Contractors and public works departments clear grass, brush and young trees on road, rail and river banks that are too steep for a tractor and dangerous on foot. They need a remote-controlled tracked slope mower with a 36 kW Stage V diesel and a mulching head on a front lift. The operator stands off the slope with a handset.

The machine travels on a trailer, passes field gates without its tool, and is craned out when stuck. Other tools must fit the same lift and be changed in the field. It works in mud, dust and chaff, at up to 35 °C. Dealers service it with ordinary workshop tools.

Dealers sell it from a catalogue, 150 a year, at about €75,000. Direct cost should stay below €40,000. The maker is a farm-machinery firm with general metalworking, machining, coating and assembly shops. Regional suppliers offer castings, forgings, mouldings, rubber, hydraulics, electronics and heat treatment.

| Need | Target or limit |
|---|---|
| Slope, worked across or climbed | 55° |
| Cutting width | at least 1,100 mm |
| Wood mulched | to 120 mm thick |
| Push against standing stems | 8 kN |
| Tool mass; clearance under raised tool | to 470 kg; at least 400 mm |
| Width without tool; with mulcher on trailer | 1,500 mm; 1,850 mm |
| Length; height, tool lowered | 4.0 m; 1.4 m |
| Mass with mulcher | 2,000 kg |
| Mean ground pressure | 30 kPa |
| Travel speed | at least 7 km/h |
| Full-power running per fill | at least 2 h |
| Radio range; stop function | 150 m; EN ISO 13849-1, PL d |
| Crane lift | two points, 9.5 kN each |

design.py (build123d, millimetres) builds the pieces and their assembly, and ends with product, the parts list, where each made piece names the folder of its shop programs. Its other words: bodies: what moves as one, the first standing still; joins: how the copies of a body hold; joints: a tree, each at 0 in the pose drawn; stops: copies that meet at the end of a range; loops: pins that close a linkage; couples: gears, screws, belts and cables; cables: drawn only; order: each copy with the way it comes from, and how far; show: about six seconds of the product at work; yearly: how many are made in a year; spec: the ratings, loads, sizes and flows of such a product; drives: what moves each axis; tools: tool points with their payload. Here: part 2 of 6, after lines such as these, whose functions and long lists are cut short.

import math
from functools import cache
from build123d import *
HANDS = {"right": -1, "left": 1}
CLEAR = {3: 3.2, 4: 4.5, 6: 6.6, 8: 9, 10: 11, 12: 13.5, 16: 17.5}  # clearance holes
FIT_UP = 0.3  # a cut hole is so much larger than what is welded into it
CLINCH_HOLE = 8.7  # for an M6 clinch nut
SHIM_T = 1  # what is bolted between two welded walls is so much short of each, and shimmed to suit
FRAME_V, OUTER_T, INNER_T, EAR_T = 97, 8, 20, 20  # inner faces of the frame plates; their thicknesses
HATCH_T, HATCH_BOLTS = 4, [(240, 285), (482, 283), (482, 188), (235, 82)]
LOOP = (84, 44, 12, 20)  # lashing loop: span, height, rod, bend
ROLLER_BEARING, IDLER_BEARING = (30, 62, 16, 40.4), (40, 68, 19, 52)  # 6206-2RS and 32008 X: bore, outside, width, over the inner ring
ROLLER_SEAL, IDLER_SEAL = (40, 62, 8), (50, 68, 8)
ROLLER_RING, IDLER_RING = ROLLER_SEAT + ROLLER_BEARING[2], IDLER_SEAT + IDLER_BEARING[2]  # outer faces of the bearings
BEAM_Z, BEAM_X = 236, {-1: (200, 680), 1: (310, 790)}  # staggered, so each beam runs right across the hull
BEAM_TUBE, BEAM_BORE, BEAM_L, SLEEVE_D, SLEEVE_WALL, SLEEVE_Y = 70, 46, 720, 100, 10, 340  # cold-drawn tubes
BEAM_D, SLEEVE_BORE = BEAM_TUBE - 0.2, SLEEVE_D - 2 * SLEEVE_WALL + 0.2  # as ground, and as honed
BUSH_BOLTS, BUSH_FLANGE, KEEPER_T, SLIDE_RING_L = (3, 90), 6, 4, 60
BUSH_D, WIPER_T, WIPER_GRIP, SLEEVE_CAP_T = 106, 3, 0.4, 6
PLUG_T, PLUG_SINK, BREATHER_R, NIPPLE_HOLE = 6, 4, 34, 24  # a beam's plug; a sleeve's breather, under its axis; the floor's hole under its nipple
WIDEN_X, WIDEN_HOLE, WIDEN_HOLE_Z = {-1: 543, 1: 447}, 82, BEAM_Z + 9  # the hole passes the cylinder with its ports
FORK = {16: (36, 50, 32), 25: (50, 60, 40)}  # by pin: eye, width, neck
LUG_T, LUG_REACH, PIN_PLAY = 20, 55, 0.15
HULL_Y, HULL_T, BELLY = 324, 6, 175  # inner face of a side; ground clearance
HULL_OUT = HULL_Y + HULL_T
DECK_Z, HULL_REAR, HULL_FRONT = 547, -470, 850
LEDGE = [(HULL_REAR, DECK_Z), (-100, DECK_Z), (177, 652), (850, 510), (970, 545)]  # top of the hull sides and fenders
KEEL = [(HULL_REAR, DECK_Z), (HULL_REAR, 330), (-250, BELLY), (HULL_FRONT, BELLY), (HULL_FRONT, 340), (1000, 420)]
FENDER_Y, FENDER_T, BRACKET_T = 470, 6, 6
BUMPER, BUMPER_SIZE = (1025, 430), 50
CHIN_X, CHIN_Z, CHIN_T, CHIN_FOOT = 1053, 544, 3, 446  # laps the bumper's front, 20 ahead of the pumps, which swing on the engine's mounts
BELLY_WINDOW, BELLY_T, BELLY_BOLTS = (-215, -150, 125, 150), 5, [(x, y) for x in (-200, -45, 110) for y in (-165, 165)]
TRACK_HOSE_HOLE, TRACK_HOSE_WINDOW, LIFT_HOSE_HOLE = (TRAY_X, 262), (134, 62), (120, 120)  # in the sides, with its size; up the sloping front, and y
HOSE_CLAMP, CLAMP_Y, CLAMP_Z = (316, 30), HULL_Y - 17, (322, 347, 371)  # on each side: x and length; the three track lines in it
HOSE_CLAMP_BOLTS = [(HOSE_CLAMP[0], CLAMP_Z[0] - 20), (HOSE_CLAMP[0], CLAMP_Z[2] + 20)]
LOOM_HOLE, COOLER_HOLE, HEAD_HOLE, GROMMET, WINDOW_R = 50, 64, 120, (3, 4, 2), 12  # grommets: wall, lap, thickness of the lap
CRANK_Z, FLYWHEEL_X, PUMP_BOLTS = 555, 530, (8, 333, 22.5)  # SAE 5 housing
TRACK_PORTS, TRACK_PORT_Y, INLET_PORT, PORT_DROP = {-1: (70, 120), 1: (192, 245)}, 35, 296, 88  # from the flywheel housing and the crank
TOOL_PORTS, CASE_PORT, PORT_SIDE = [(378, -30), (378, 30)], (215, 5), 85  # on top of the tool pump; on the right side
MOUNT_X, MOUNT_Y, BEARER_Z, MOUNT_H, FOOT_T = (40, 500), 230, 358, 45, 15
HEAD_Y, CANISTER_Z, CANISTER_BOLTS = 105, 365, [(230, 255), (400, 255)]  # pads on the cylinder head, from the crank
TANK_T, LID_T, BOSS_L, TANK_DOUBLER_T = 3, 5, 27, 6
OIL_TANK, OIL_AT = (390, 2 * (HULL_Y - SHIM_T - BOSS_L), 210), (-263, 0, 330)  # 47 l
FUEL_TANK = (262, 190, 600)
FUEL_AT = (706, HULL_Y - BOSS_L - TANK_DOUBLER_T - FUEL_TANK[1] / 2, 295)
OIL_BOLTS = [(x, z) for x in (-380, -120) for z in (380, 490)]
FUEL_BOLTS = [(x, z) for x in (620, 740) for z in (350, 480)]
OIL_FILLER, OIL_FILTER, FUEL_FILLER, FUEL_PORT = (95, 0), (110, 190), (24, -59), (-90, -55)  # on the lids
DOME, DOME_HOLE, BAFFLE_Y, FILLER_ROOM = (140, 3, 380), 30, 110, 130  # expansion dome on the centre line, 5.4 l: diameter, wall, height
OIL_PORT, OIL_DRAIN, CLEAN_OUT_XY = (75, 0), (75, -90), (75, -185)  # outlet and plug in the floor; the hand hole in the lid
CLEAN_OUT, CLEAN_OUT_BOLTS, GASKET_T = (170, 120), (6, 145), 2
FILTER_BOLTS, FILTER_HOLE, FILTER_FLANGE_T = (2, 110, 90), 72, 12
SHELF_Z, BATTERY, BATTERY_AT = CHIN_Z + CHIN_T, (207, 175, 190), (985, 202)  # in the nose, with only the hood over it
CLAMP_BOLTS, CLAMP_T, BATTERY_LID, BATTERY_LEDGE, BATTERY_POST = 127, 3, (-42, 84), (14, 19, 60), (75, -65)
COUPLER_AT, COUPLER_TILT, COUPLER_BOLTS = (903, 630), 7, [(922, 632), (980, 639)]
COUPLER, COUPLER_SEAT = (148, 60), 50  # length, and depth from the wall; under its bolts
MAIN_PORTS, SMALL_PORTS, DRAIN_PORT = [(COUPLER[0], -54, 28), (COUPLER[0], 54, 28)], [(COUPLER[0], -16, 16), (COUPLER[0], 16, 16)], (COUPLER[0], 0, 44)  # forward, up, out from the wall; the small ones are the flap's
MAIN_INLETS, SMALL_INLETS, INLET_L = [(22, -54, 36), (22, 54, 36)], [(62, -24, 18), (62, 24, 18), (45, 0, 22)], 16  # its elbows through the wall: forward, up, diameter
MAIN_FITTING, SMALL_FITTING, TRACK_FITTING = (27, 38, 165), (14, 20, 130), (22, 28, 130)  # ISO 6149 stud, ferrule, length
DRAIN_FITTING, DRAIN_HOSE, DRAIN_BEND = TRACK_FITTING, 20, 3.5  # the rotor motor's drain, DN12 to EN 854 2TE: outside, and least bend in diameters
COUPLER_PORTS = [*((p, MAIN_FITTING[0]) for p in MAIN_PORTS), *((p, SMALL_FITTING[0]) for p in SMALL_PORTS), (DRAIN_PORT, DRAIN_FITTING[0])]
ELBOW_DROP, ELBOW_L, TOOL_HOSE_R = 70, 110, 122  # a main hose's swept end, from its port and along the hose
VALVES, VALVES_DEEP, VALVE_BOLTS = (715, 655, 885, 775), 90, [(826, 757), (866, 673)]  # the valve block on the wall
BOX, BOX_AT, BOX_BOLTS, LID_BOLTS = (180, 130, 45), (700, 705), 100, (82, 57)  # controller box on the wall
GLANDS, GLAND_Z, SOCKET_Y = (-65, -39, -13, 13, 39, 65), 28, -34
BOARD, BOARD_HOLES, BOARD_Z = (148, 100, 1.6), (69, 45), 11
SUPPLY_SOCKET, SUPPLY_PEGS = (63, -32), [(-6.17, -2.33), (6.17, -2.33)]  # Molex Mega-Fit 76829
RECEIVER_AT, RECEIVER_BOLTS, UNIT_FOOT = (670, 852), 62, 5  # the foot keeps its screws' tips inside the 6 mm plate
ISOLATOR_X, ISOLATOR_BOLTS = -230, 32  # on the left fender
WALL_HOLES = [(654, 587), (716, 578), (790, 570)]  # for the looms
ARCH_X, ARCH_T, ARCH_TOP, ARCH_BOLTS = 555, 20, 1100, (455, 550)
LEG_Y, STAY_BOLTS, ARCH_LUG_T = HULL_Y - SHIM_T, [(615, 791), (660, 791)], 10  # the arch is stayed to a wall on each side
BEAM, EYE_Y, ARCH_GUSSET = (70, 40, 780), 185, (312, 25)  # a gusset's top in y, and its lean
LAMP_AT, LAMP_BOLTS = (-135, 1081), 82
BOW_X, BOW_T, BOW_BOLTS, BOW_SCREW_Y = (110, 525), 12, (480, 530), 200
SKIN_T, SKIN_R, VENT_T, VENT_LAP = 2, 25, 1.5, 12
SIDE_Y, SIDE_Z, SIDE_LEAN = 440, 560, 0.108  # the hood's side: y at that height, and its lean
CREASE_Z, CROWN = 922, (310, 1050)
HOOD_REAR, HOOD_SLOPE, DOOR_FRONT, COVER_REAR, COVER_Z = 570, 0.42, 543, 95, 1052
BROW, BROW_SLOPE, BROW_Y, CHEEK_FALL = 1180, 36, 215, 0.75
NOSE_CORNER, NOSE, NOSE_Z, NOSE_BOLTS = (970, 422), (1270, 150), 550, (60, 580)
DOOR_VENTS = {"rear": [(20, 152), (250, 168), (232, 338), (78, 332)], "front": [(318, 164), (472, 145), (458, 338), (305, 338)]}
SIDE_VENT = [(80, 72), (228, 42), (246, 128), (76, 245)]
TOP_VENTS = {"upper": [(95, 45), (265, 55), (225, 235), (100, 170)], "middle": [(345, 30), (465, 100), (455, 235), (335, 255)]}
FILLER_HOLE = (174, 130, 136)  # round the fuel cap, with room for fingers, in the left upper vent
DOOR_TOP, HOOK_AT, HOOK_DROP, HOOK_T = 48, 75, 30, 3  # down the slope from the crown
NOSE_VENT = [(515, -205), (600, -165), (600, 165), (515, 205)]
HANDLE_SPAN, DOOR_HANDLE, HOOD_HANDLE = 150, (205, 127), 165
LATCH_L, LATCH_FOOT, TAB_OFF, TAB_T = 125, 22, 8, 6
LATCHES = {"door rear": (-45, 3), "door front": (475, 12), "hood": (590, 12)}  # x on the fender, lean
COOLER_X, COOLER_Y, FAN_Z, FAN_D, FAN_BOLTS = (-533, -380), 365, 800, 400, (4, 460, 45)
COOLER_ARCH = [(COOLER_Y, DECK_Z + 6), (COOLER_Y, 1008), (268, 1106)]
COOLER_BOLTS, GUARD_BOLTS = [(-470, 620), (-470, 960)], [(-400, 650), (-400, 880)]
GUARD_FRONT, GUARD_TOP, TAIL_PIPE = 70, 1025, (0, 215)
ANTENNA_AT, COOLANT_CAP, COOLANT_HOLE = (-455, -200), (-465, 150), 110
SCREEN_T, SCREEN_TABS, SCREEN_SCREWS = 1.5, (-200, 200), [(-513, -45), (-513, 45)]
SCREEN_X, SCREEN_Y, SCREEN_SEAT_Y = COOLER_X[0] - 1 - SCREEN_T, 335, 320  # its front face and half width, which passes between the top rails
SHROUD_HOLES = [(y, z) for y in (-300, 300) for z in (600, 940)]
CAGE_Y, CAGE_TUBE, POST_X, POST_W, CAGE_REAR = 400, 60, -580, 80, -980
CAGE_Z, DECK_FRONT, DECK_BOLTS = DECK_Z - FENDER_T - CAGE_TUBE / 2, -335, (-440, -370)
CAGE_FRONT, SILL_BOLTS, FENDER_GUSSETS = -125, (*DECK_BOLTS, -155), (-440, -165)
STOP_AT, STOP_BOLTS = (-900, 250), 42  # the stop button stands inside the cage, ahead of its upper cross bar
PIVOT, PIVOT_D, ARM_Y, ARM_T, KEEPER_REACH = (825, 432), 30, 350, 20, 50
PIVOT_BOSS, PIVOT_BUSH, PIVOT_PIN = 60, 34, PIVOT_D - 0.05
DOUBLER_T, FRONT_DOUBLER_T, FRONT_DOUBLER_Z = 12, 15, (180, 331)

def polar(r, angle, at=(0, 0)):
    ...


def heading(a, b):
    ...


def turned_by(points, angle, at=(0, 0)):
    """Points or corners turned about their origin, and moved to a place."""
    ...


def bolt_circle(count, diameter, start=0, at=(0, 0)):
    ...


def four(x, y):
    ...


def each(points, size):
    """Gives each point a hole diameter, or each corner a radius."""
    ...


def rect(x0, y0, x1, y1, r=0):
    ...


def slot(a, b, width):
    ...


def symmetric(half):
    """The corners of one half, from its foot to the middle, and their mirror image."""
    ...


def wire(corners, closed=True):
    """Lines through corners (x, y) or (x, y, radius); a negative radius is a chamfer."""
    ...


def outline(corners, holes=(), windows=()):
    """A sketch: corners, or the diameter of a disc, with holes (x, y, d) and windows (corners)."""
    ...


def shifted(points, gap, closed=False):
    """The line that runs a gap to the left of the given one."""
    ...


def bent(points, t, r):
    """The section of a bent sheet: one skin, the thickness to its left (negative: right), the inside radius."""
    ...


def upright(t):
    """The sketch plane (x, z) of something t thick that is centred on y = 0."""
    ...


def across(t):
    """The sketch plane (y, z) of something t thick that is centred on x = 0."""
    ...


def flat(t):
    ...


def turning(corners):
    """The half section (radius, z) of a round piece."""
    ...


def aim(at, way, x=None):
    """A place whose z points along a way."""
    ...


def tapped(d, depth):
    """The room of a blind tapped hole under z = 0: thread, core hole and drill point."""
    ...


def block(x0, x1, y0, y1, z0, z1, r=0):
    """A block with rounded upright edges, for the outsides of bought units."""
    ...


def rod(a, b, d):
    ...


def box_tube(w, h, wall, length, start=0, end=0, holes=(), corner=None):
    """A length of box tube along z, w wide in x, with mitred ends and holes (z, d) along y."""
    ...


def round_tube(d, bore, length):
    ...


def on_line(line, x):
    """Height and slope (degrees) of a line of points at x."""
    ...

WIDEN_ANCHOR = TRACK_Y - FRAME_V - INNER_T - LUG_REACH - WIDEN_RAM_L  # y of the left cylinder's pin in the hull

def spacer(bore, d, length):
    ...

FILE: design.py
def make_top_roller_spacer():
    return spacer(ROLLER_BEARING[0] + 0.2, ROLLER_SEAL[0], FRAME_V - EAR_T - SHIM_T - ROLLER_RING)


def make_tensioner_hatch():
    with BuildPart() as hatch:
        extrude(upright(HATCH_T) * outline(each([(210, 66), (300, 66), (305, 168), (508, 170), (508, 299), (210, 304)], 14), each(HATCH_BOLTS, CLEAR[8]), [slot((228, 115), (228, 250), 8)]), HATCH_T)
    return hatch.part


def make_lashing_loop():
    """A hoop of rod, standing on z = 0."""
    span, height, d, r = LOOP
    with BuildPart() as hoop:
        sweep(Plane.XY * outline(d).moved(Pos(-span / 2, 0)), Plane.XZ * wire(symmetric([(-span / 2, 0), (-span / 2, height, r)]), closed=False))
    return hoop.part


def make_slide_beam():
    """Ground and hard chromed; z from the inner face of the frame plate, toward the hull."""
    with BuildPart() as beam:
        extrude(outline(BEAM_D, [(0, 0, BEAM_BORE)]), BEAM_L)
        add(rod((-BEAM_D, 0, BEAM_L - SLIDE_RING_L / 2), (BEAM_D, 0, BEAM_L - SLIDE_RING_L / 2), 10), mode=Mode.SUBTRACT)
    return beam.part


def make_beam_plug():
    """Seal-welded into the beam's outer end, so that no water runs down it into the sleeve."""
    with BuildPart() as plug:
        extrude(outline(BEAM_BORE - FIT_UP), PLUG_T)
    return plug.part


def make_slide_ring():
    with BuildPart() as ring:
        revolve(turning(rect(BEAM_D / 2 + 0.1, -SLIDE_RING_L / 2, SLEEVE_BORE / 2 - 0.4, SLIDE_RING_L / 2, -0.8)), Axis.Z)
        add(rod((-BEAM_D, 0, 0), (BEAM_D, 0, 0), 10), mode=Mode.SUBTRACT)
    return ring.part


def make_spring_pin():
    return round_tube(10, 6, 75)  # drawn as it sits; free, it is slit and 10.5 across


def make_slide_bush():
    bore, outside = BEAM_D / 2 + 0.4, SLEEVE_BORE / 2 - 0.2
    with BuildPart() as bush:
        revolve(turning([(bore, -70, -0.8), (outside, -70, -1), (outside, 0), (BUSH_D / 2, 0), (BUSH_D / 2, BUSH_FLANGE, -0.5), (bore, BUSH_FLANGE, -0.8)]), Axis.Z)
        extrude([outline(CLEAR[6]).moved(Pos(*p)) for p in bolt_circle(*BUSH_BOLTS)], BUSH_FLANGE, mode=Mode.SUBTRACT)
    return bush.part


# ---------------------------------------------------------------- Hull
GLACIS = Plane(Pos(KEEL[-2][0], 0, KEEL[-2][1]) * Rot(0, -heading(*KEEL[-2:]), 0))


def make_hull_side():
    (bx, bz), (length, high) = BUMPER, TRACK_HOSE_WINDOW
    rim = [*KEEL[1:5], (bx - 25, bz - 25), (bx + 25, bz - 25), (bx + 25, 500, 20), *LEDGE[::-1]]
    sleeves = [(x, BEAM_Z, SLEEVE_D + FIT_UP) for pair in BEAM_X.values() for x in pair]
    bolts = each(OIL_BOLTS + FUEL_BOLTS, CLEAR[10]) + [(ARCH_X, z, CLEAR[12]) for z in ARCH_BOLTS] + [(x, z, CLEAR[8]) for x in BOW_X for z in BOW_BOLTS] + each(HOSE_CLAMP_BOLTS, CLEAR[8])
    with BuildPart() as side:
        extrude(upright(HULL_T) * outline(rim, [*sleeves, *((x, WIDEN_HOLE_Z, WIDEN_HOLE) for x in WIDEN_X.values()), (*PIVOT, PIVOT_BOSS + FIT_UP), *bolts], [turned_by(each(four(length / 2, high / 2), WINDOW_R), 0, TRACK_HOSE_HOLE)]), HULL_T)
    return side.part


def make_pivot_doubler():
    with BuildPart() as plate:
        extrude(upright(DOUBLER_T) * outline([(760, 385, 15), (900, 385, 15), (930, 405, 15), (930, 502, 15), (760, 502, 15)], [(*PIVOT, PIVOT_BOSS + FIT_UP)]), DOUBLER_T)
    return plate.part


def make_front_doubler():
    """Takes the lift cylinders' push to the hull's sides and to both folds of its front; welded all round."""
    with BuildPart() as plate:
        extrude(Plane.YZ * outline(rect(-HULL_OUT, FRONT_DOUBLER_Z[0], HULL_OUT, FRONT_DOUBLER_Z[1])), FRONT_DOUBLER_T)
    return plate.part


def make_widening_anchor():
    """A rib across the floor, with the lug of one cylinder and a gap for water at each end."""
    y, tip, high = WIDEN_ANCHOR, FORK[16][0] / 2 + 3, 23
    rim = [(-HULL_Y, 0, -8), (HULL_Y, 0, -8), (HULL_Y, high - 6), (HULL_Y - 40, high), (y + 30, high, 6), (y + tip, LUG_REACH), (y + tip, LUG_REACH + tip, tip - 2), (y - tip, LUG_REACH + tip, 30), (-HULL_Y, high - 6)]
    with BuildPart() as anchor:
        extrude(across(LUG_T) * outline(rim, [(y, LUG_REACH, 16)]), LUG_T)
    return anchor.part


def make_hull_floor():
    with BuildPart() as floor:
        extrude(upright(2 * HULL_Y) * bent(KEEL, HULL_T, 14), 2 * HULL_Y)
        cuts = [outline(rect(*BELLY_WINDOW, 30)), outline(30).moved(Pos(620, 0)), *(outline(8).moved(Pos(*p)) for p in BELLY_BOLTS)]  # hatch, drain
        cuts += [outline(NIPPLE_HOLE).moved(Pos(x, 0)) for pair in BEAM_X.values() for x in pair]
        extrude([Plane.XY.offset(BELLY) * cut for cut in cuts], HULL_T, mode=Mode.SUBTRACT)
        extrude([GLACIS * outline(LOOM_HOLE).moved(Pos(LIFT_HOSE_HOLE[0], s * LIFT_HOSE_HOLE[1])) for s in (-1, 1)], HULL_T, mode=Mode.SUBTRACT)
    return floor.part


def make_belly_hatch():
    """Under the drain plugs of oil tank and sump."""
    x0, y0, x1, y1 = BELLY_WINDOW
    with BuildPart() as hatch:
        extrude(outline(rect(x0 - 20, y0 - 30, x1 + 20, y1 + 30, 20), [*each(BELLY_BOLTS, CLEAR[8]), (-150, 0, 30)]), -BELLY_T)
    return hatch.part


def make_chin_plate():
    """Shuts the engine bay between bumper and hood."""
    y, front = HULL_OUT, NOSE[0] - 12
    with BuildPart() as chin:
        extrude(upright(2 * y) * bent([(CHIN_X, CHIN_FOOT), (CHIN_X, CHIN_Z), (front, CHIN_Z)], CHIN_T, 6), 2 * y)
        cuts = [outline([(1070, s * y), (front, s * (NOSE[1] + 3)), (front, s * y)]) for s in (-1, 1)] + [outline(10).moved(Pos(BATTERY_AT[0] + CLAMP_BOLTS, BATTERY_AT[1]))]  # along the hood's hem; for a bolt's tip
        extrude([Plane.XY.offset(CHIN_Z) * cut for cut in cuts], CHIN_T, dir=(0, 0, 1), mode=Mode.SUBTRACT)
    return chin.part


def make_arch_stay():
    """On the left, what the equipment wall is on the right."""
    with BuildPart() as stay:
        extrude(upright(HULL_T) * outline([(590, on_line(LEDGE, 590)[0]), (800, on_line(LEDGE, 800)[0]), (690, 820, 15), (590, 820, 15)], each(STAY_BOLTS, CLEAR[12])), HULL_T)
    return stay.part


def make_fender_gusset():
    reach = CAGE_Y - CAGE_TUBE / 2 - HULL_OUT - 2
    with BuildPart() as gusset:
        extrude(across(OUTER_T) * outline([(0, 0), (0, -90), (8, -90), (reach, -20), (reach, 0)]), OUTER_T)
    return gusset.part


def make_fender():
    width = FENDER_Y - HULL_OUT
    with BuildPart() as fender:
        extrude(upright(width) * bent(LEDGE, -FENDER_T, 10), width)
        holes = [(x, CLEAR[12]) for x in SILL_BOLTS] + [(ISOLATOR_X + s * ISOLATOR_BOLTS, 6) for s in (-1, 1)]
        extrude([Plane.XY.offset(DECK_Z) * outline(d).moved(Pos(x, 0)) for x, d in holes], -FENDER_T, mode=Mode.SUBTRACT)
    return fender.part


def bush_plate(hole, t, off=0):
    with BuildPart() as plate:
        extrude(outline(BUSH_D, [(0, off, hole), *each(bolt_circle(*BUSH_BOLTS), CLEAR[6])]), t)
    return plate.part


def make_bush_keeper():
    """Holds the wiper, and spreads the screws' load over the plastic flange."""
    return bush_plate(BEAM_D + 4, KEEPER_T)


def make_beam_wiper():
    return bush_plate(BEAM_D - WIPER_GRIP, WIPER_T)


def make_sleeve_cap():
    """Shuts the sleeve's far end, on sealant; its breather lies at the bottom of the bore, and drains it."""
    return bush_plate(10, SLEEVE_CAP_T, BREATHER_R)


def make_sleeve():
    """Honed; a frame's two sleeves are welded in on a jig that holds them parallel."""
    with BuildPart() as sleeve:
        extrude(flat(2 * SLEEVE_Y) * outline(SLEEVE_D, [(0, 0, SLEEVE_BORE)]), 2 * SLEEVE_Y)
        add([Rot(turn, 0, 0) * Pos(*p, SLEEVE_Y) * tapped(6, 16) for p in bolt_circle(*BUSH_BOLTS) for turn in (0, 180)], mode=Mode.SUBTRACT)
        add(aim((0, SLEEVE_D / 2, 0), (0, 1, 0)) * tapped(6, 8), mode=Mode.SUBTRACT)  # for the grease nipple, between bush and ring
    return sleeve.part


def make_bumper():
    return box_tube(BUMPER_SIZE, BUMPER_SIZE, 4, 2 * HULL_Y)


def make_nose_bracket():
    y, z = NOSE_BOLTS
    with BuildPart() as bracket:
        extrude(upright(200) * bent([(BUMPER[0] + BUMPER_SIZE / 2 + 2, 438), (NOSE[0], 530), (NOSE[0], z + 25)], BRACKET_T, 10), 200)
        extrude([Plane.YZ.offset(NOSE[0]) * outline(6).moved(Pos(s * y, z)) for s in (-1, 1)], -BRACKET_T, mode=Mode.SUBTRACT)
    return bracket.part


def make_engine_bearer():
    with BuildPart() as bearer:
        extrude(outline(rect(-40, -HULL_Y, 40, HULL_Y), [(0, s * MOUNT_Y, 12) for s in (-1, 1)]), -12)
    return bearer.part


def make_pivot_boss():
    """z outward from the hull's inner face."""
    with BuildPart() as boss:
        revolve(turning(rect(PIVOT_BUSH / 2, -25, PIVOT_BOSS / 2, ARM_Y - ARM_T / 2 - HULL_Y - 1, -0.8)), Axis.Z)
    return boss.part


def make_pivot_bush():
    return round_tube(PIVOT_BUSH + 0.08, PIVOT_D + 0.05, 40)  # 0.08 of interference


def make_equipment_wall():
    rim = [(590, on_line(LEDGE, 590)[0]), *LEDGE[3:], (1005, 580, 20), (1005, 735, 20), (740, 900, 20), (590, 900, 20)]
    screws = [(x + s * half, z, 6) for (x, z), half in ((BOX_AT, BOX_BOLTS), (RECEIVER_AT, RECEIVER_BOLTS)) for s in (-1, 1)]
    inlets = [(x, z, d + 3) for x, z, d in turned_by(MAIN_INLETS + SMALL_INLETS, COUPLER_TILT, COUPLER_AT)]
    with BuildPart() as wall:
        extrude(upright(HULL_T) * outline(rim, each(COUPLER_BOLTS + VALVE_BOLTS, CLEAR[10]) + each(STAY_BOLTS, CLEAR[12]) + each(WALL_HOLES, LOOM_HOLE) + screws + inlets), HULL_T)
    return wall.part


def make_battery_shelf():
    """Welded to the hull's side by its flange, and onto the chin plate."""
    (x, y), top = BATTERY_AT, SHELF_Z + BRACKET_T
    rear, front, inner, outer = x - CLAMP_BOLTS - 13, x + CLAMP_BOLTS + 13, y - 95, y + 93
    rim = [(rear, y - 35), (rear + 45, inner), (front, inner, 10), (front, outer, -30), (CHIN_X - 10, outer, 4), (CHIN_X - 10, HULL_Y), (rear, HULL_Y)]
    with BuildPart() as shelf:
        extrude(Plane.YZ.offset(rear) * bent([(inner, top), (HULL_Y, top), (HULL_Y, top - 48)], -BRACKET_T, 14), front - rear)
        extrude(Plane.XY.offset(top) * outline(rim, [(x + s * CLAMP_BOLTS, y, 6) for s in (-1, 1)]), -48, mode=Mode.INTERSECT)
    return shelf.part


def make_battery_clamp():
    """Holds the battery down by the ledge of its foot (EN 50342-2, B14)."""
    x, (deep, high, wide) = BATTERY[0] / 2 + 0.2, BATTERY_LEDGE
    with BuildPart() as clamp:
        extrude(upright(wide - 1) * bent([(x - deep + 1, high), (x, high), (x, 0), (CLAMP_BOLTS + 11, 0)], CLAMP_T, 3), wide - 1)
        extrude(outline(CLEAR[6]).moved(Pos(CLAMP_BOLTS, 0)), CLAMP_T, mode=Mode.SUBTRACT)
    return clamp.part


def make_oil_tank_shell():
    """Floor, front and rear wall."""
    x, y, z = OIL_TANK
    with BuildPart() as shell:
        extrude(upright(y) * bent(symmetric([(-x / 2, z), (-x / 2, 0)]), TANK_T, 6), y)
        extrude([outline(44).moved(Pos(*OIL_PORT)), outline(22).moved(Pos(*OIL_DRAIN))], TANK_T, mode=Mode.SUBTRACT)
    return shell.part


def make_oil_tank_end():
    x, floor, top = OIL_TANK[0] / 2 - TANK_T - FIT_UP / 2, TANK_T + FIT_UP / 2, OIL_TANK[2]
    with BuildPart() as end:
        extrude(upright(TANK_T) * outline(symmetric([(-x, top), (-x, floor, 6)])), TANK_T)
    return end.part


def make_oil_tank_lid():
    with BuildPart() as lid:
        extrude(outline(each(four(OIL_TANK[0] / 2, OIL_TANK[1] / 2), 3), [(*OIL_FILLER, DOME_HOLE), (*OIL_FILTER, FILTER_HOLE), (*CLEAN_OUT_XY, CLEAN_OUT[1])]), LID_T)
    return lid.part


def make_oil_tank_baffle():
    """Sends the returning oil round by the rear wall, on its way to the outlet."""
    x, top = OIL_TANK[0] / 2 - TANK_T - FIT_UP / 2, OIL_TANK[2] - 10
    with BuildPart() as baffle:
        extrude(upright(TANK_T) * outline([(80 - x, TANK_T), (x, TANK_T, -15), (x, top), (80 - x, top, 10)]), TANK_T)
    return baffle.part


def make_oil_dome():
    """The tank runs full: cold oil stands 40 up the dome, under the filter's cap, and hot oil 190, so that no slope brings it to the vent."""
    d, wall, height = DOME
    return round_tube(d, d - 2 * wall, height)


def make_dome_lid():
    with BuildPart() as lid:
        extrude(outline(DOME[0], [(0, 0, 50)]), LID_T)
    return lid.part


def make_filter_flange():
    """Carries the filter's threads, so that no screw passes the lid."""
    with BuildPart() as flange:
        extrude(outline(each(four(46, 70), 25), [(0, 0, FILTER_HOLE), *each(bolt_circle(*FILTER_BOLTS), 8)]), FILTER_FLANGE_T)
    return flange.part


def clean_out(t, screw, bore=CLEAN_OUT[1]):
    with BuildPart() as ring:
        extrude(outline(CLEAN_OUT[0], [(0, 0, bore)] * (bore > 0) + each(bolt_circle(*CLEAN_OUT_BOLTS), screw)), t)
    return ring.part


def make_clean_out_flange():
    return clean_out(FILTER_FLANGE_T, 8)


def make_clean_out_gasket():
    return clean_out(GASKET_T, CLEAR[8])


def make_clean_out_cover():
    return clean_out(LID_T, CLEAR[8], 0)


def make_fuel_tank_half():
    """Two of the four walls."""
    x, y = FUEL_TANK[0] / 2, FUEL_TANK[1] / 2
    with BuildPart() as walls:
        extrude(Plane.XY.offset(TANK_T) * bent([(-x, y), (x, y), (x, TANK_T - y)], -TANK_T, 6), FUEL_TANK[2] - TANK_T)
    return walls.part


def make_fuel_tank_floor():
    with BuildPart() as floor:
        extrude(outline(each(four(FUEL_TANK[0] / 2, FUEL_TANK[1] / 2), 3)), TANK_T)
    return floor.part


def make_fuel_tank_lid():
    with BuildPart() as lid:
        extrude(outline(each(four(FUEL_TANK[0] / 2, FUEL_TANK[1] / 2), 3), [(*FUEL_FILLER, 50), (*FUEL_PORT, 30)]), TANK_T)
    return lid.part


def make_tank_doubler():
    """Spreads the load of the fuel tank's bosses to the corners of its wall; cut away round the lift's pivot."""
    x0, x1 = (FUEL_AT[0] + s * (FUEL_TANK[0] / 2 - 16) for s in (-1, 1))
    with BuildPart() as plate:
        extrude(upright(TANK_DOUBLER_T) * outline(each([(x0, 310), (x1, 310), (x1, 385), (778, 385), (778, 480), (x1, 480), (x1, 680), (x0, 680)], 15)), TANK_DOUBLER_T)
    return plate.part


def make_tank_boss():
    with BuildPart() as boss:
        revolve(turning([(0, -BOSS_L), (15, -BOSS_L), (15, 0, -1), (0, 0)]), Axis.Z)
        add(tapped(10, 17), mode=Mode.SUBTRACT)
    return boss.part


def make_filler_neck():
    with BuildPart() as neck:
        revolve(turning([(25, 0), (30, 0), (30, 59), (40, 59), (40, 82, -5), (0, 82), (0, 64), (25, 64)]), Axis.Z)
    return neck.part


def make_suction_port():
    """The strainer stands on the tank's floor; under it, an elbow for a hose of 32 bore points forward."""
    with BuildPart() as port:
        add([rod((0, 0, -52), (0, 0, 90), 42), rod((0, 0, -6), (0, 0, 0), 56), rod((0, 0, -30), (50, 0, -30), 38)])
        add([rod((0, 0, -46), (0, 0, 90), 32), rod((0, 0, -30), (50, 0, -30), 30)], mode=Mode.SUBTRACT)
    return port.part


def make_drain_plug():
    with BuildPart() as plug:
        revolve(turning([(0, -TANK_T), (10.5, -TANK_T), (10.5, 0), (16, 0), (16, 14), (0, 14)]), Axis.Z)
        extrude(outline(bolt_circle(6, 24)), 23)
    return plug.part


def make_fuel_pick_up():
    reach = FUEL_TANK[2] - 15
    with BuildPart() as port:
        revolve(turning([(4, -reach), (6, -reach), (6, -10), (14, -10), (14, 0), (21, 0), (21, 14), (8, 14), (8, 35), (4, 35)]), Axis.Z)
    return port.part


def make_return_filter():
    with BuildPart() as cartridge:
        revolve(turning([(0, -170), (35, -170, -4), (35, 0), (42, 0), (42, 60, -8), (0, 60)]), Axis.Z)
        extrude(outline(slot(*bolt_circle(*FILTER_BOLTS), 26), each(bolt_circle(*FILTER_BOLTS), CLEAR[8])), 12)
        add(rod((0, 0, 32), (-55, 0, 32), 34))
    return cartridge.part


# ---------------------------------------------------------------- Engine bay: bought units
def make_engine():
    """Crankshaft along x."""
    foot = BEARER_Z + MOUNT_H - CRANK_Z
    with BuildPart() as engine:
        add([block(20, 440, -120, 120, -90, 230, 15), block(100, 420, -110, 110, -200, -90, 30), block(36, 424, -HEAD_Y, HEAD_Y, 230, 335, 12), block(45, 415, -75, 75, 335, 395, 30)])  # block, sump, head, rocker cover
        add([block(-8, 42, -128, 128, -80, 208, 8), rod((-38, 0, 0), (0, 0, 0), 140), rod((-38, 0, 140), (0, 0, 140), 110), rod((436, 0, 0), (FLYWHEEL_X, 0, 0), 356)])  # gear case, pulleys, flywheel housing
        add([rod((-30, -172, 130), (150, -172, 130), 124), rod((250, -158, 10), (445, -158, 10), 92), rod((200, 100, -10), (200, 235, -10), 85)])  # alternator, starter, oil filter
        add([rod((70, 138, 195), (400, 138, 195), 56), rod((180, 190, 150), (310, 190, 150), 115), block(200, 380, -165, -115, 90, 215, 8), rod((364, 135, -10), (364, 135, 110), 80)])  # manifold, turbo, control unit, fuel filter
        add([rod((x, 0, 390), (x, 0, 415), 26) for x in (110, 230, 350)] + [block(x - 28, x + 28, -MOUNT_Y - 30, MOUNT_Y + 30, foot, foot + FOOT_T, 12) for x in MOUNT_X] + [block(22, 64, -100, 100, foot + 5, -85)])  # injectors, feet
        add([rod((x, s * MOUNT_Y, foot), (x, s * MOUNT_Y, foot + FOOT_T), CLEAR[12]) for x in MOUNT_X for s in (-1, 1)], mode=Mode.SUBTRACT)
        add([rod((FLYWHEEL_X, *p), (FLYWHEEL_X - 25, *p), 10) for p in bolt_circle(*PUMP_BOLTS)] + [rod((FLYWHEEL_X - 10, 0, 0), (FLYWHEEL_X, 0, 0), 314.3)], mode=Mode.SUBTRACT)
        add([rod((x, s * HEAD_Y, z), (x, s * (HEAD_Y - 22), z), 10) for x, z in CANISTER_BOLTS for s in (-1, 1)], mode=Mode.SUBTRACT)
    return engine.part


def make_engine_mount():
    with BuildPart() as mount:
        revolve(turning([(0, -12), (6, -12), (6, 0), (35, 0), (35, 4), (30, 12), (30, MOUNT_H - 12), (35, MOUNT_H - 4), (35, MOUNT_H), (6, MOUNT_H), (6, MOUNT_H - 18), (0, MOUNT_H - 18)]), Axis.Z)
    return mount.part


def canister(side, d):
    """A drum along x on a foot at the side of the cylinder head."""
    y, z = side * 215, CANISTER_Z
    return [rod((150, y, z), (480, y, z), d), *(rod((x, y, z), (x + 14, y, z), d + 8) for x in (215, 400)),
            Solid.extrude(Plane.XZ.offset(-side * HEAD_Y) * outline(rect(205, 238, 425, z, 10), each(CANISTER_BOLTS, CLEAR[10])), (0, side * 8, 0)), block(205, 425, *sorted((side * HEAD_Y, side * 170)), z - 20, z)]


def make_air_cleaner():
    with BuildPart() as cleaner:
        add([*canister(-1, 150), rod((125, -215, CANISTER_Z), (150, -215, CANISTER_Z), 60)])
    return cleaner.part


def make_exhaust_filter():
    x, y = TAIL_PIPE
    with BuildPart() as exhaust:
        add(canister(1, 160))
        sweep(Plane.YZ.offset(150) * outline(50, [(0, 0, 46)]).moved(Pos(y, CANISTER_Z)), Plane.XZ.offset(-y) * wire([(150, CANISTER_Z), (x, CANISTER_Z, 70), (x, CANISTER_Z + 140)], closed=False))
    return exhaust.part

def make_pump_stack():
    """Along x from the flywheel housing: coupling cover, two track pumps, the tool pump turned ports up, gear pump."""
    with BuildPart() as pumps:
        extrude(Plane.YZ * outline(356, each(bolt_circle(*PUMP_BOLTS), CLEAR[10])), 12)
        add([rod((-6, 0, 0), (0, 0, 0), 314), rod((12, 0, 0), (420, 0, 0), 120), block(420, 500, -45, 45, -50, 50, 20)])
        for x, turn in ((30, 0), (160, 0), (290, 90)):
            add([Rot(turn, 0, 0) * part for part in (block(x, x + 115, -72, 72, -75, 75, 18), block(x + 20, x + 95, -35, 35, 75, 110, 6), rod((x + 57, -78, 95), (x + 57, 78, 95), 36))])  # body, servo control, solenoids
        add([rod((x, s * TRACK_PORT_Y, -70), (x, s * TRACK_PORT_Y, -PORT_DROP), 32) for s, ports in TRACK_PORTS.items() for x in ports] + [rod((INLET_PORT, 0, -40), (INLET_PORT, 0, -PORT_DROP), 46)])
        add([rod((x, y, 50), (x, y, PORT_SIDE), 44) for x, y in TOOL_PORTS] + [rod((CASE_PORT[0], -50, CASE_PORT[1]), (CASE_PORT[0], -PORT_SIDE, CASE_PORT[1]), 36)])
        add([rod((x, y, PORT_SIDE), (x, y, PORT_SIDE - 20), MAIN_FITTING[0]) for x, y in TOOL_PORTS], mode=Mode.SUBTRACT)
    return pumps.part


def make_battery():
    x, y, z = BATTERY
    with BuildPart() as battery:
        add([block(-x / 2, x / 2, -y / 2, y / 2, 0, z - 20, 8), block(3 - x / 2, x / 2 - 3, *BATTERY_LID, z - 20, z, 8)])
        fillet(battery.edges().group_by(Axis.Z)[-1], 3)
        deep, high, wide = BATTERY_LEDGE
        add([Rot(0, 0, turn) * block(x / 2 - deep, x / 2, -wide / 2, wide / 2, high, z) for turn in (0, 180)], mode=Mode.SUBTRACT)
        chamfer([edge for edge in battery.edges().filter_by(Axis.Y) if abs(edge.center().Z - high) < 0.1 and abs(edge.center().X) > x / 2 - 1], 2)
        add([rod((s * BATTERY_POST[0], BATTERY_POST[1], z - 20), (s * BATTERY_POST[0], BATTERY_POST[1], z - 1), 18) for s in (-1, 1)])
    return battery.part


def make_valve_block():
    """For the gear pump's services only; x and z as in the machine, y inward from the wall."""
    x0, z0, x1, z1 = VALVES
    with BuildPart() as valves:
        add([block(x0, x1, 0, VALVES_DEEP, z0, z1, 4), *(rod((x, 46, z1), (x, 46, z1 + 110), 80) for x in (x0 + 43, x1 - 43))])  # manifold, recoil accumulators
        add([rod((x, VALVES_DEEP, z), (x, VALVES_DEEP + 45, z), 30) for x in range(x0 + 20, x0 + 100, 35) for z in range(z0 + 20, z1, 40)])  # solenoids
        add([rod((x, 0, z), (x, 25, z), 10) for x, z in VALVE_BOLTS], mode=Mode.SUBTRACT)
    return valves.part


def coupler_port(port):
    (x, z, out), (dx, dz) = turned_by([port], COUPLER_TILT, COUPLER_AT)[0], polar(1, COUPLER_TILT)
    return aim((x, -out, z), (dx, 0, dz))


def make_multi_coupler():
    """Flat-face couplers of the tool hoses on one plate, each line with its own elbow through the wall; x and z as in the machine, y from the wall."""
    length, deep = COUPLER
    with BuildPart() as coupler:
        extrude(Plane.XZ * outline(turned_by(rect(0, -45, length, 45, 8), COUPLER_TILT, COUPLER_AT), each(COUPLER_BOLTS, CLEAR[10])), deep)
        add([coupler_port(p) * rod((0, 0, 0), (0, 0, 2 - length), 54) for p in MAIN_PORTS])
        add([rod((x, -20, z), (x, INLET_L, z), d) for x, z, d in turned_by(MAIN_INLETS + SMALL_INLETS, COUPLER_TILT, COUPLER_AT)])
        add([rod((x, -COUPLER_SEAT, z), (x, -deep, z), 28) for x, z in COUPLER_BOLTS], mode=Mode.SUBTRACT)
        add([coupler_port(p) * rod((0, 0, 0), (0, 0, -20), d) for p, d in COUPLER_PORTS], mode=Mode.SUBTRACT)
        add([rod((x, INLET_L, z), (x, INLET_L - 20, z), MAIN_FITTING[0]) for x, z, _ in turned_by(MAIN_INLETS, COUPLER_TILT, COUPLER_AT)], mode=Mode.SUBTRACT)
    return coupler.part


def hose_fitting(screw, ferrule, length):
    """Stud end, hexagon, swivel nut and swaged ferrule."""
    r, neck = ferrule / 2, 0.36 * ferrule
    with BuildPart() as fitting:
        revolve(turning([(0, -16), (screw / 2, -16, -1), (screw / 2, 0), (neck, 0), (neck, length - 62), (r, length - 62, -2), (r, length, -2), (0, length)]), Axis.Z)
        extrude([Plane.XY.offset(z) * outline(bolt_circle(6, 1.12 * ferrule)) for z in (0, 42)], 22)
    return fitting.part


def make_main_hose_fitting():
    return hose_fitting(*MAIN_FITTING)


def make_small_hose_fitting():
    return hose_fitting(*SMALL_FITTING)


def make_drain_hose_fitting():
    return hose_fitting(*DRAIN_FITTING)


def make_track_hose_fitting():
    return hose_fitting(*TRACK_FITTING)


def make_main_hose_elbow():
    """Stud end, swivel nut, swept tube, and the ferrule along x."""
    screw, ferrule, _ = MAIN_FITTING
    with BuildPart() as elbow:
        revolve(turning([(0, -16), (screw / 2, -16, -1), (screw / 2, 0), (0, 0)]), Axis.Z)
        sweep(Plane.XY * outline(24), Plane.XZ * wire([(0, 0), (0, ELBOW_DROP, 30), (ELBOW_L - 2, ELBOW_DROP)], closed=False))
        extrude([Plane.XY.offset(z) * outline(bolt_circle(6, 1.12 * ferrule)) for z in (0, 20)], 16)
        add(rod((ELBOW_L - 62, 0, ELBOW_DROP), (ELBOW_L, 0, ELBOW_DROP), ferrule))
    return elbow.part


def make_hose_clamp():
    """Two plastic halves and a steel cover, drawn as one; z as in the machine, y from the hull's side."""
    (_, low), (_, high) = HOSE_CLAMP_BOLTS
    y = HULL_Y - CLAMP_Y
    with BuildPart() as clamp:
        extrude(across(HOSE_CLAMP[1]) * outline(rect(0, low - 10, 2 * y, high + 10, 2), [(y, z, d) for z, d in zip(CLAMP_Z, (20, 22, 22))]), HOSE_CLAMP[1])
        add([rod((0, 0, z), (0, 2 * y, z), 8) for z in (low, high)], mode=Mode.SUBTRACT)
    return clamp.part


def make_controller_box():
    x, y, z = BOX
    with BuildPart() as case:
        add([block(-x / 2, x / 2, -y / 2, y / 2, 0, z, 6), *(rod((g, -y / 2, GLAND_Z), (g, -y / 2 - 18, GLAND_Z), 22) for g in GLANDS)])
        extrude(outline(rect(-BOX_BOLTS - 9, -12, BOX_BOLTS + 9, 12, 8), [(s * BOX_BOLTS, 0, CLEAR[6]) for s in (-1, 1)]), UNIT_FOOT)
        extrude(Plane.XY.offset(3) * outline(each(four(x / 2 - 3, y / 2 - 3), -15)), z, mode=Mode.SUBTRACT)
        add([rod((*p, 3), (*p, BOARD_Z), 7) for p in four(*BOARD_HOLES)])
        add([rod((*p, 3), (*p, BOARD_Z), 3) for p in four(*BOARD_HOLES)] + [rod((*p, z - 12), (*p, z), 4) for p in four(*LID_BOLTS)] + [rod((g, -y / 2 + 4, GLAND_Z), (g, -y / 2 - 18, GLAND_Z), 12) for g in GLANDS], mode=Mode.SUBTRACT)
    return case.part


def make_controller_lid():
    with BuildPart() as lid:
        extrude(outline(each(four(BOX[0] / 2, BOX[1] / 2), 6), each(four(*LID_BOLTS), CLEAR[4])), 4)
    return lid.part


def make_controller_board():
    with BuildPart() as board:
        extrude(outline(four(BOARD[0] / 2, BOARD[1] / 2), each(four(*BOARD_HOLES), CLEAR[3]) + each(turned_by(SUPPLY_PEGS, 0, SUPPLY_SOCKET), 3)), BOARD[2])
    return board.part


def flanged_unit(x, y, z, half):
    """A sealed unit on a foot with two M6 holes."""
    return [block(-x / 2, x / 2, -y / 2, y / 2, 0, z, 6), Solid.extrude(outline(rect(-half - 8, -10, half + 8, 10, 6), [(s * half, 0, CLEAR[6]) for s in (-1, 1)]), (0, 0, UNIT_FOOT))]


def make_radio_receiver():
    with BuildPart() as receiver:
        add([*flanged_unit(105, 80, 36, RECEIVER_BOLTS), rod((-50, 22, 20), (-68, 22, 20), 22)])
    return receiver.part


def make_battery_isolator():
    with BuildPart() as isolator:
        add([*flanged_unit(46, 46, 36, ISOLATOR_BOLTS), block(-20, 20, -5, 5, 36, 54, 3)])
    return isolator.part


def make_stop_button():
    with BuildPart() as button:
        add(flanged_unit(66, 66, 48, STOP_BOLTS))
        revolve(turning([(0, 48), (14, 48), (14, 62), (20, 62), (20, 76, -5), (0, 76)]), Axis.Z)
    return button.part


def make_work_lamp():
    with BuildPart() as lamp:
        add(flanged_unit(146, 36, 36, LAMP_BOLTS))
    return lamp.part


def make_antenna():
    with BuildPart() as antenna:
        revolve(turning([(0, -14), (6, -14), (6, 0), (28, 0), (22, 22, 6), (0, 22)]), Axis.Z)
    return antenna.part


# ---------------------------------------------------------------- Roll bar, hood and doors
def side_y(z):
    return SIDE_Y - SIDE_LEAN * (z - SIDE_Z)


HOOD_HALF = [(side_y(380), 380), (side_y(CREASE_Z), CREASE_Z), CROWN]  # inside of the hood, behind the roll bar
SHOULDER = heading(*HOOD_HALF[1:])
HOOK = polar(-HOOK_AT, SHOULDER, CROWN)
HOOD_TOP = Plane((HOOD_REAR, 0, CROWN[1]), x_dir=(1, 0, -HOOD_SLOPE), z_dir=(HOOD_SLOPE, 0, 1))


def facet(side, hood=False):
    """The inner face of a door or of the hood's side: x forward, y up; z is outward on the right, inward on the left."""
    taper = SIDE_LEAN * HOOD_SLOPE * hood
    return Plane((HOOD_REAR * hood, side * SIDE_Y, SIDE_Z), x_dir=(1, -side * taper, 0), z_dir=(-side * taper, -1, -side * SIDE_LEAN))


def on_facet(side, hood, x, y, out, lean=0):
    """A place on a facet, z outward, y upward and leaning forward."""
    plane = facet(side, hood)
    return aim(plane.from_local_coords((x, y, -side * out)), plane.z_dir * -side, plane.x_dir * -side) * Rot(0, 0, side * lean)


def latch_foot(name):
    """Where a latch's foot screw lies on its facet, and the fender's slope there."""
    (x, lean), hood = LATCHES[name], name == "hood"
    z, slope = on_line(LEDGE, x)
    ground = (x - HOOD_REAR * hood, (z + 0.1 - SIDE_Z - SIDE_LEAN * TAB_OFF) * math.hypot(1, SIDE_LEAN))
    return polar(LATCH_FOOT, 90 - lean, ground), slope


def latch_keeper(name):
    return polar(LATCH_L, 90 - LATCHES[name][1], latch_foot(name)[0])


def arch_legs(foot, knee, inset=0):
    return [(LEG_Y, foot), (LEG_Y, knee), (side_y(knee) - inset, knee, 8), (side_y(CREASE_Z) - inset, CREASE_Z + inset, 30)]


def make_roll_bar_arch():
    outer = [*arch_legs(440, 585), (345, 1003, 12), (345, 1030, 12), (395, 1045, 8), (395, ARCH_TOP)]
    inner = [(265, 440), (265, 640, 40), (300, 700, 40), (300, 950, 40), (265, 985, 30)]
    with BuildPart() as arch:
        extrude(across(ARCH_T) * outline(symmetric(outer) + symmetric(inner)[::-1], [(LAMP_AT[0] + s * LAMP_BOLTS, LAMP_AT[1], 6) for s in (-1, 1)]), ARCH_T)
        add([aim((0, s * LEG_Y, z), (0, s, 0)) * tapped(12, 28) for s in (-1, 1) for z in ARCH_BOLTS], mode=Mode.SUBTRACT)
    return arch.part


def make_arch_lug():
    root, (x, z) = ARCH_X + ARCH_T / 2, STAY_BOLTS[1]
    with BuildPart() as lug:
        extrude(upright(ARCH_LUG_T) * outline([(root, z - 60), (x + 24, z - 22, 15), (x + 24, z + 22, 15), (root, z + 60)], each(STAY_BOLTS, 12)), ARCH_LUG_T)
    return lug.part


def make_roll_bar_beam():
    w, h, length = BEAM
    with BuildPart() as beam:
        extrude(upright(length) * outline(rect(-w / 2, 0, w / 2, h, 5)), length)
        extrude([outline(24).moved(Pos(0, s * EYE_Y)) for s in (-1, 1)], h, mode=Mode.SUBTRACT)
    return beam.part


def make_lifting_eye():
    with BuildPart() as eye:
        revolve(turning([(0, -36), (12, -36, -1), (12, 0), (30, 0), (33, 3), (33, 22), (24, 30), (0, 30)]), Axis.Z)
        with Locations(Location((0, 0, 48), (0, 90, 0))):
            Torus(32, 11)
    return eye.part


def make_arch_gusset():
    """Under the beam's overhang; x forward from the arch."""
    with BuildPart() as gusset:
        extrude(upright(OUTER_T) * outline([(0, 0), (24, 0), (24, -30, 15), (6, -80), (0, -80)]), OUTER_T)
    return gusset.part


def make_hood_bow():
    outer = [*arch_legs(455, 640, 4), (CROWN[0] - 1.5, COVER_Z, 30)]
    inner = [(280, 455), (280, 670, 30), (385, 700, 20), (355, 890, 30), (275, 1012, 30)]
    y, z = HOOK
    notch = [(y + 0.5, z + 40), (y + 0.5, z - HOOK_DROP - 4), (y - 7, z - HOOK_DROP - 4), (y - 7, z - 2), (y - 24, z + 22), (y - 24, z + 40)]  # for the door's hook
    with BuildPart() as bow:
        extrude(across(BOW_T) * outline(symmetric(outer) + symmetric(inner)[::-1]), BOW_T)
        extrude([across(BOW_T) * outline([(s * a, b) for a, b in notch]) for s in (-1, 1)], BOW_T, dir=(1, 0, 0), mode=Mode.SUBTRACT)
        add([aim((0, s * LEG_Y, z), (0, s, 0)) * tapped(8, 17) for s in (-1, 1) for z in BOW_BOLTS] + [Pos(0, s * BOW_SCREW_Y, COVER_Z) * tapped(6, 13) for s in (-1, 1)], mode=Mode.SUBTRACT)
    return bow.part


@cache
def hood_forms():
    """The three folded sheets that bound the hood, each as its inner skin and the room under it."""
    def form(plane, half):
        corners, start = symmetric([half[0], *each(half[1:], SKIN_R)]), plane.offset(-1200)
        return Shell.extrude(start * wire(corners, closed=False), plane.z_dir * 2400), Solid.extrude(start * outline(corners), plane.z_dir * 2400)

    upright_scale = 1 / math.hypot(1, HOOD_SLOPE)
    brow_at = (BROW, 0, CROWN[1] - HOOD_SLOPE * (BROW - HOOD_REAR))
    fall = polar(1, -BROW_SLOPE)
    return {"shell": form(Plane(HOOD_TOP.origin, x_dir=(0, 1, 0), z_dir=HOOD_TOP.x_dir), [(y, (z - CROWN[1]) * upright_scale) for y, z in HOOD_HALF]),
            "brow": form(Plane(brow_at, x_dir=(0, 1, 0), z_dir=(fall[0], 0, fall[1])), [(BROW_Y + 1000, -1000 * CHEEK_FALL), (BROW_Y, 0)]),
            "nose": form(Plane((0, 0, NOSE_Z), x_dir=(0, 1, 0), z_dir=(0, 0, -1)), [polar(1200, heading(NOSE, NOSE_CORNER), NOSE)[::-1], NOSE[::-1]])}


def sheet_of(skin, *rooms):
    """What of an inner skin lies in all the rooms, as a sheet with square edges."""
    for room in rooms:
        skin = Shell([face for part in skin.intersect(room) for face in part.faces()])
    biggest = max(skin.faces(), key=lambda face: face.area)
    outward = biggest.normal_at().dot(biggest.center() - Vector(500, 0, 600)) > 0
    return Solid.thicken(skin, SKIN_T if outward else -SKIN_T)


def hood_sheet(name):
    hem = [(HOOD_REAR, on_line(LEDGE, HOOD_REAR)[0] + 1), *((x, z + 1) for x, z in LEDGE[3:]), (NOSE[0] + 50, NOSE_Z), (NOSE[0] + 50, 1200), (HOOD_REAR, 1200)]
    forms = hood_forms()
    return sheet_of(forms[name][0], *(room for other, (_, room) in forms.items() if other != name), Solid.extrude(upright(1200) * outline(hem), (0, -1200, 0)))


def mirrored(corners):
    return [(x, -y) for x, y in reversed(corners)]


def make_hood_shell():
    windows = [w for vent in TOP_VENTS.values() for w in (vent, mirrored(vent))] + [NOSE_VENT]
    with BuildPart() as shell:
        add(hood_sheet("shell"))
        extrude([HOOD_TOP * outline(each(w, 14)) for w in windows] + [HOOD_TOP * outline(CLEAR[8]).moved(Pos(HOOD_HANDLE + s * HANDLE_SPAN / 2, 0)) for s in (-1, 1)], 5, both=True, mode=Mode.SUBTRACT)
        extrude(HOOD_TOP * outline(turned_by(rect(-10, -6, 10, 6, 4), 0, (0, LAMP_AT[0]))), 5, both=True, mode=Mode.SUBTRACT)  # notch for the lamp's lead
        for side in HANDS.values():
            extrude([facet(side, True) * outline(each(SIDE_VENT, 18)), facet(side, True) * outline(CLINCH_HOLE).moved(Pos(*latch_keeper("hood")))], 5, both=True, mode=Mode.SUBTRACT)
    return shell.part


def make_hood_brow():
    with BuildPart() as brow:
        add(hood_sheet("brow"))
    return brow.part


def make_hood_nose():
    way = polar(1, heading(NOSE_CORNER, NOSE))
    corner = Plane((NOSE_CORNER[0], -NOSE_CORNER[1], NOSE_Z), x_dir=(way[0], -way[1], 0), z_dir=(-way[1], -way[0], 0))
    with BuildPart() as nose:
        add(hood_sheet("nose"))
        extrude(corner * outline([(28, -30), (320, -30), (300, 200, 40), (120, 196, 80), (50, 165, 40)]), 5, both=True, mode=Mode.SUBTRACT)  # the arch for the tool hoses
        extrude([Plane.YZ.offset(NOSE[0]) * outline(CLEAR[6]).moved(Pos(s * NOSE_BOLTS[0], NOSE_BOLTS[1])) for s in (-1, 1)], SKIN_T, mode=Mode.SUBTRACT)
    return nose.part


def door(side):
    top = polar(-DOOR_TOP, SHOULDER, CROWN)
    skin = Shell.extrude(Plane.YZ.offset(-200) * wire([(side * y, z, SKIN_R) for y, z in (*HOOD_HALF[:2], top)], closed=False), (1000, 0, 0))
    rim = [(LEDGE[1][0], LEDGE[1][1] + 2), (LEDGE[2][0], LEDGE[2][1] + 1), (DOOR_FRONT, on_line(LEDGE, DOOR_FRONT)[0] + 1), (DOOR_FRONT, 1100), (COVER_REAR + 50, 1100), (10, 950)]
    holes = [(DOOR_HANDLE[0] + s * HANDLE_SPAN / 2, DOOR_HANDLE[1], CLEAR[8]) for s in (-1, 1)] + [(*latch_keeper(name), CLINCH_HOLE) for name in LATCHES if name != "hood"]
    with BuildPart() as panel:
        add(sheet_of(skin, Solid.extrude(upright(1200) * outline(rim), (0, -1200, 0))))
        extrude([facet(side) * outline(each(vent, 18)) for vent in DOOR_VENTS.values()] + [facet(side) * outline(d).moved(Pos(x, y)) for x, y, d in holes], 5, both=True, mode=Mode.SUBTRACT)
    return panel.part


def make_right_door():
    return door(-1)


def make_left_door():
    return door(1)


def make_door_hook():
    """Drops into the bow, and holds the door's top in."""
    with BuildPart() as hook:
        extrude(across(30) * bent([polar(22, SHOULDER, HOOK), HOOK, (HOOK[0], HOOK[1] - HOOK_DROP)], -HOOK_T, 3), 30)
    return hook.part


def make_top_cover():
    corner = polar((COVER_Z - CROWN[1]) / math.sin(math.radians(SHOULDER)), SHOULDER, CROWN)
    with BuildPart() as cover:
        extrude(Plane.YZ.offset(COVER_REAR) * bent(symmetric([polar(4 - DOOR_TOP, SHOULDER, corner), corner]), -SKIN_T, SKIN_R), DOOR_FRONT - COVER_REAR)
        extrude([Plane.XY.offset(COVER_Z) * outline(CLEAR[6]).moved(Pos(x, s * BOW_SCREW_Y)) for x in BOW_X for s in (-1, 1)], SKIN_T, mode=Mode.SUBTRACT)
    return cover.part


def vent(window, holes=()):
    field, slots = [p[:2] for p in shifted(window, 9, closed=True)], []
    for y in range(int(min(p[1] for p in field)) + 4, int(max(p[1] for p in field)) - 2, 14):
        xs = sorted(a[0] + (b[0] - a[0]) * (y - a[1]) / (b[1] - a[1]) for a, b in zip(field, field[1:] + field[:1]) if (a[1] <= y) != (b[1] <= y))
        if xs[-1] - xs[0] > 20 and all(abs(y - hole[1]) > hole[2] / 2 + 6 for hole in holes):
            slots.append(rect(round(xs[0]) + 4, y - 1.5, round(xs[-1]) - 4, y + 1.5))
    with BuildPart() as insert:
        extrude(flat(VENT_T) * outline(each(shifted(window, -VENT_LAP, closed=True), 26), holes, slots), VENT_T)
    return insert.part


def make_rear_door_vent():
    return vent(DOOR_VENTS["rear"])


def make_front_door_vent():
    return vent(DOOR_VENTS["front"])


def make_side_vent():
    return vent(SIDE_VENT)


def make_upper_vent():
    return vent(TOP_VENTS["upper"])


def make_filler_vent():
    return vent(TOP_VENTS["upper"], [FILLER_HOLE])


def make_middle_vent():
    return vent(TOP_VENTS["middle"])


def make_nose_vent():
    return vent(NOSE_VENT)


def make_handle():
    half = HANDLE_SPAN / 2
    with BuildPart() as handle:
        extrude(upright(22) * outline([(-half - 13, 0), (-half + 12, 0), (-half + 12, 28, 6), (half - 12, 28, 6), (half - 12, 0), (half + 13, 0), (half + 9, 42, 12), (-half - 9, 42, 12)]), 22)
        add([rod((s * half, 0, 0), (s * half, 0, 18), 8) for s in (-1, 1)], mode=Mode.SUBTRACT)
    return handle.part


def latch_tab(name):
    fall = 18 * math.tan(math.radians(latch_foot(name)[1] + LATCHES[name][1]))
    with BuildPart() as tab:
        extrude(flat(TAB_T) * outline([(-18, -LATCH_FOOT - fall), (18, -LATCH_FOOT + fall), (18, 10, 10), (-18, 10, 10)], [(0, 0, 6)]), TAB_T)
    return tab.part


def make_latch_tab():
    return latch_tab("hood")


def make_rear_latch_tab():
    return latch_tab("door rear")


def make_latch():
    """Foot and rubber T-handle; z from the panel's outer face, y toward the keeper."""
    base = TAB_OFF + TAB_T - SKIN_T
    with BuildPart() as latch:
        extrude(Plane.XY.offset(base) * outline(rect(-14, -11, 14, 32, 5), [(0, 0, CLEAR[6])]), 5)
        add([block(-13, 13, 12, 30, base + 5, 31, 3), block(-6, 6, 25, LATCH_L - 22, 18, 30), block(-25, 25, LATCH_L - 28, LATCH_L - 14, 16, 34, 6)])
    return latch.part


def make_latch_keeper():
    with BuildPart() as keeper:
        extrude(outline(rect(-15, LATCH_L - 42, 15, LATCH_L + 12, 5), [(0, LATCH_L, CLEAR[6])]), 12)
        add([block(s * 10.5 - 4, s * 10.5 + 4, LATCH_L - 38, LATCH_L - 28, 12, 34) for s in (-1, 1)])
    return keeper.part


# ---------------------------------------------------------------- Cooler and cage
def make_cooler_deck():
    rear, y = COOLER_X[0] - 2, CAGE_Y + 30
    half = [(rear - 11, -320, 5), (rear, -335), (rear, -y, 10), (DECK_FRONT, -y, 10)]
    slots = [rect(SCREEN_X - 4, tab - 31, SCREEN_X + 2, tab + 31) for tab in SCREEN_TABS]
    with BuildPart() as deck:
        extrude(outline([*half, *((p[0], -p[1], *p[2:]) for p in reversed(half))], [(x, s * CAGE_Y, CLEAR[12]) for x in DECK_BOLTS for s in (-1, 1)], slots), 6)
    return deck.part


def make_cooler_housing():
    with BuildPart() as housing:
        extrude(Plane.YZ.offset(COOLER_X[0]) * bent(symmetric(COOLER_ARCH), -4, 10), COOLER_X[1] - COOLER_X[0])
        extrude([upright(1000) * outline(d).moved(Pos(x, z)) for x, z, d in each(COOLER_BOLTS, CLEAR[8]) + each(GUARD_BOLTS, CLINCH_HOLE)], 1000, mode=Mode.SUBTRACT)
        extrude([Plane.XY.offset(COOLER_ARCH[-1][1]) * outline(d).moved(Pos(*p)) for p, d in ((ANTENNA_AT, CLEAR[12]), (COOLANT_CAP, COOLANT_HOLE), *((p, CLINCH_HOLE) for p in SCREEN_SCREWS))], 4, mode=Mode.SUBTRACT)
    return housing.part


def make_fan_shroud():
    foot, *knees = COOLER_ARCH
    with BuildPart() as shroud:
        extrude(Plane.YZ.offset(COOLER_X[1]) * outline(symmetric([(foot[0] - 0.2, foot[1]), *((y - 0.2, z - 0.2, 10) for y, z in knees)]), [(0, FAN_Z, FAN_D + 12), *each(bolt_circle(*FAN_BOLTS, (0, FAN_Z)), 6), *each(SHROUD_HOLES, COOLER_HOLE)]), -BRACKET_T)
    return shroud.part
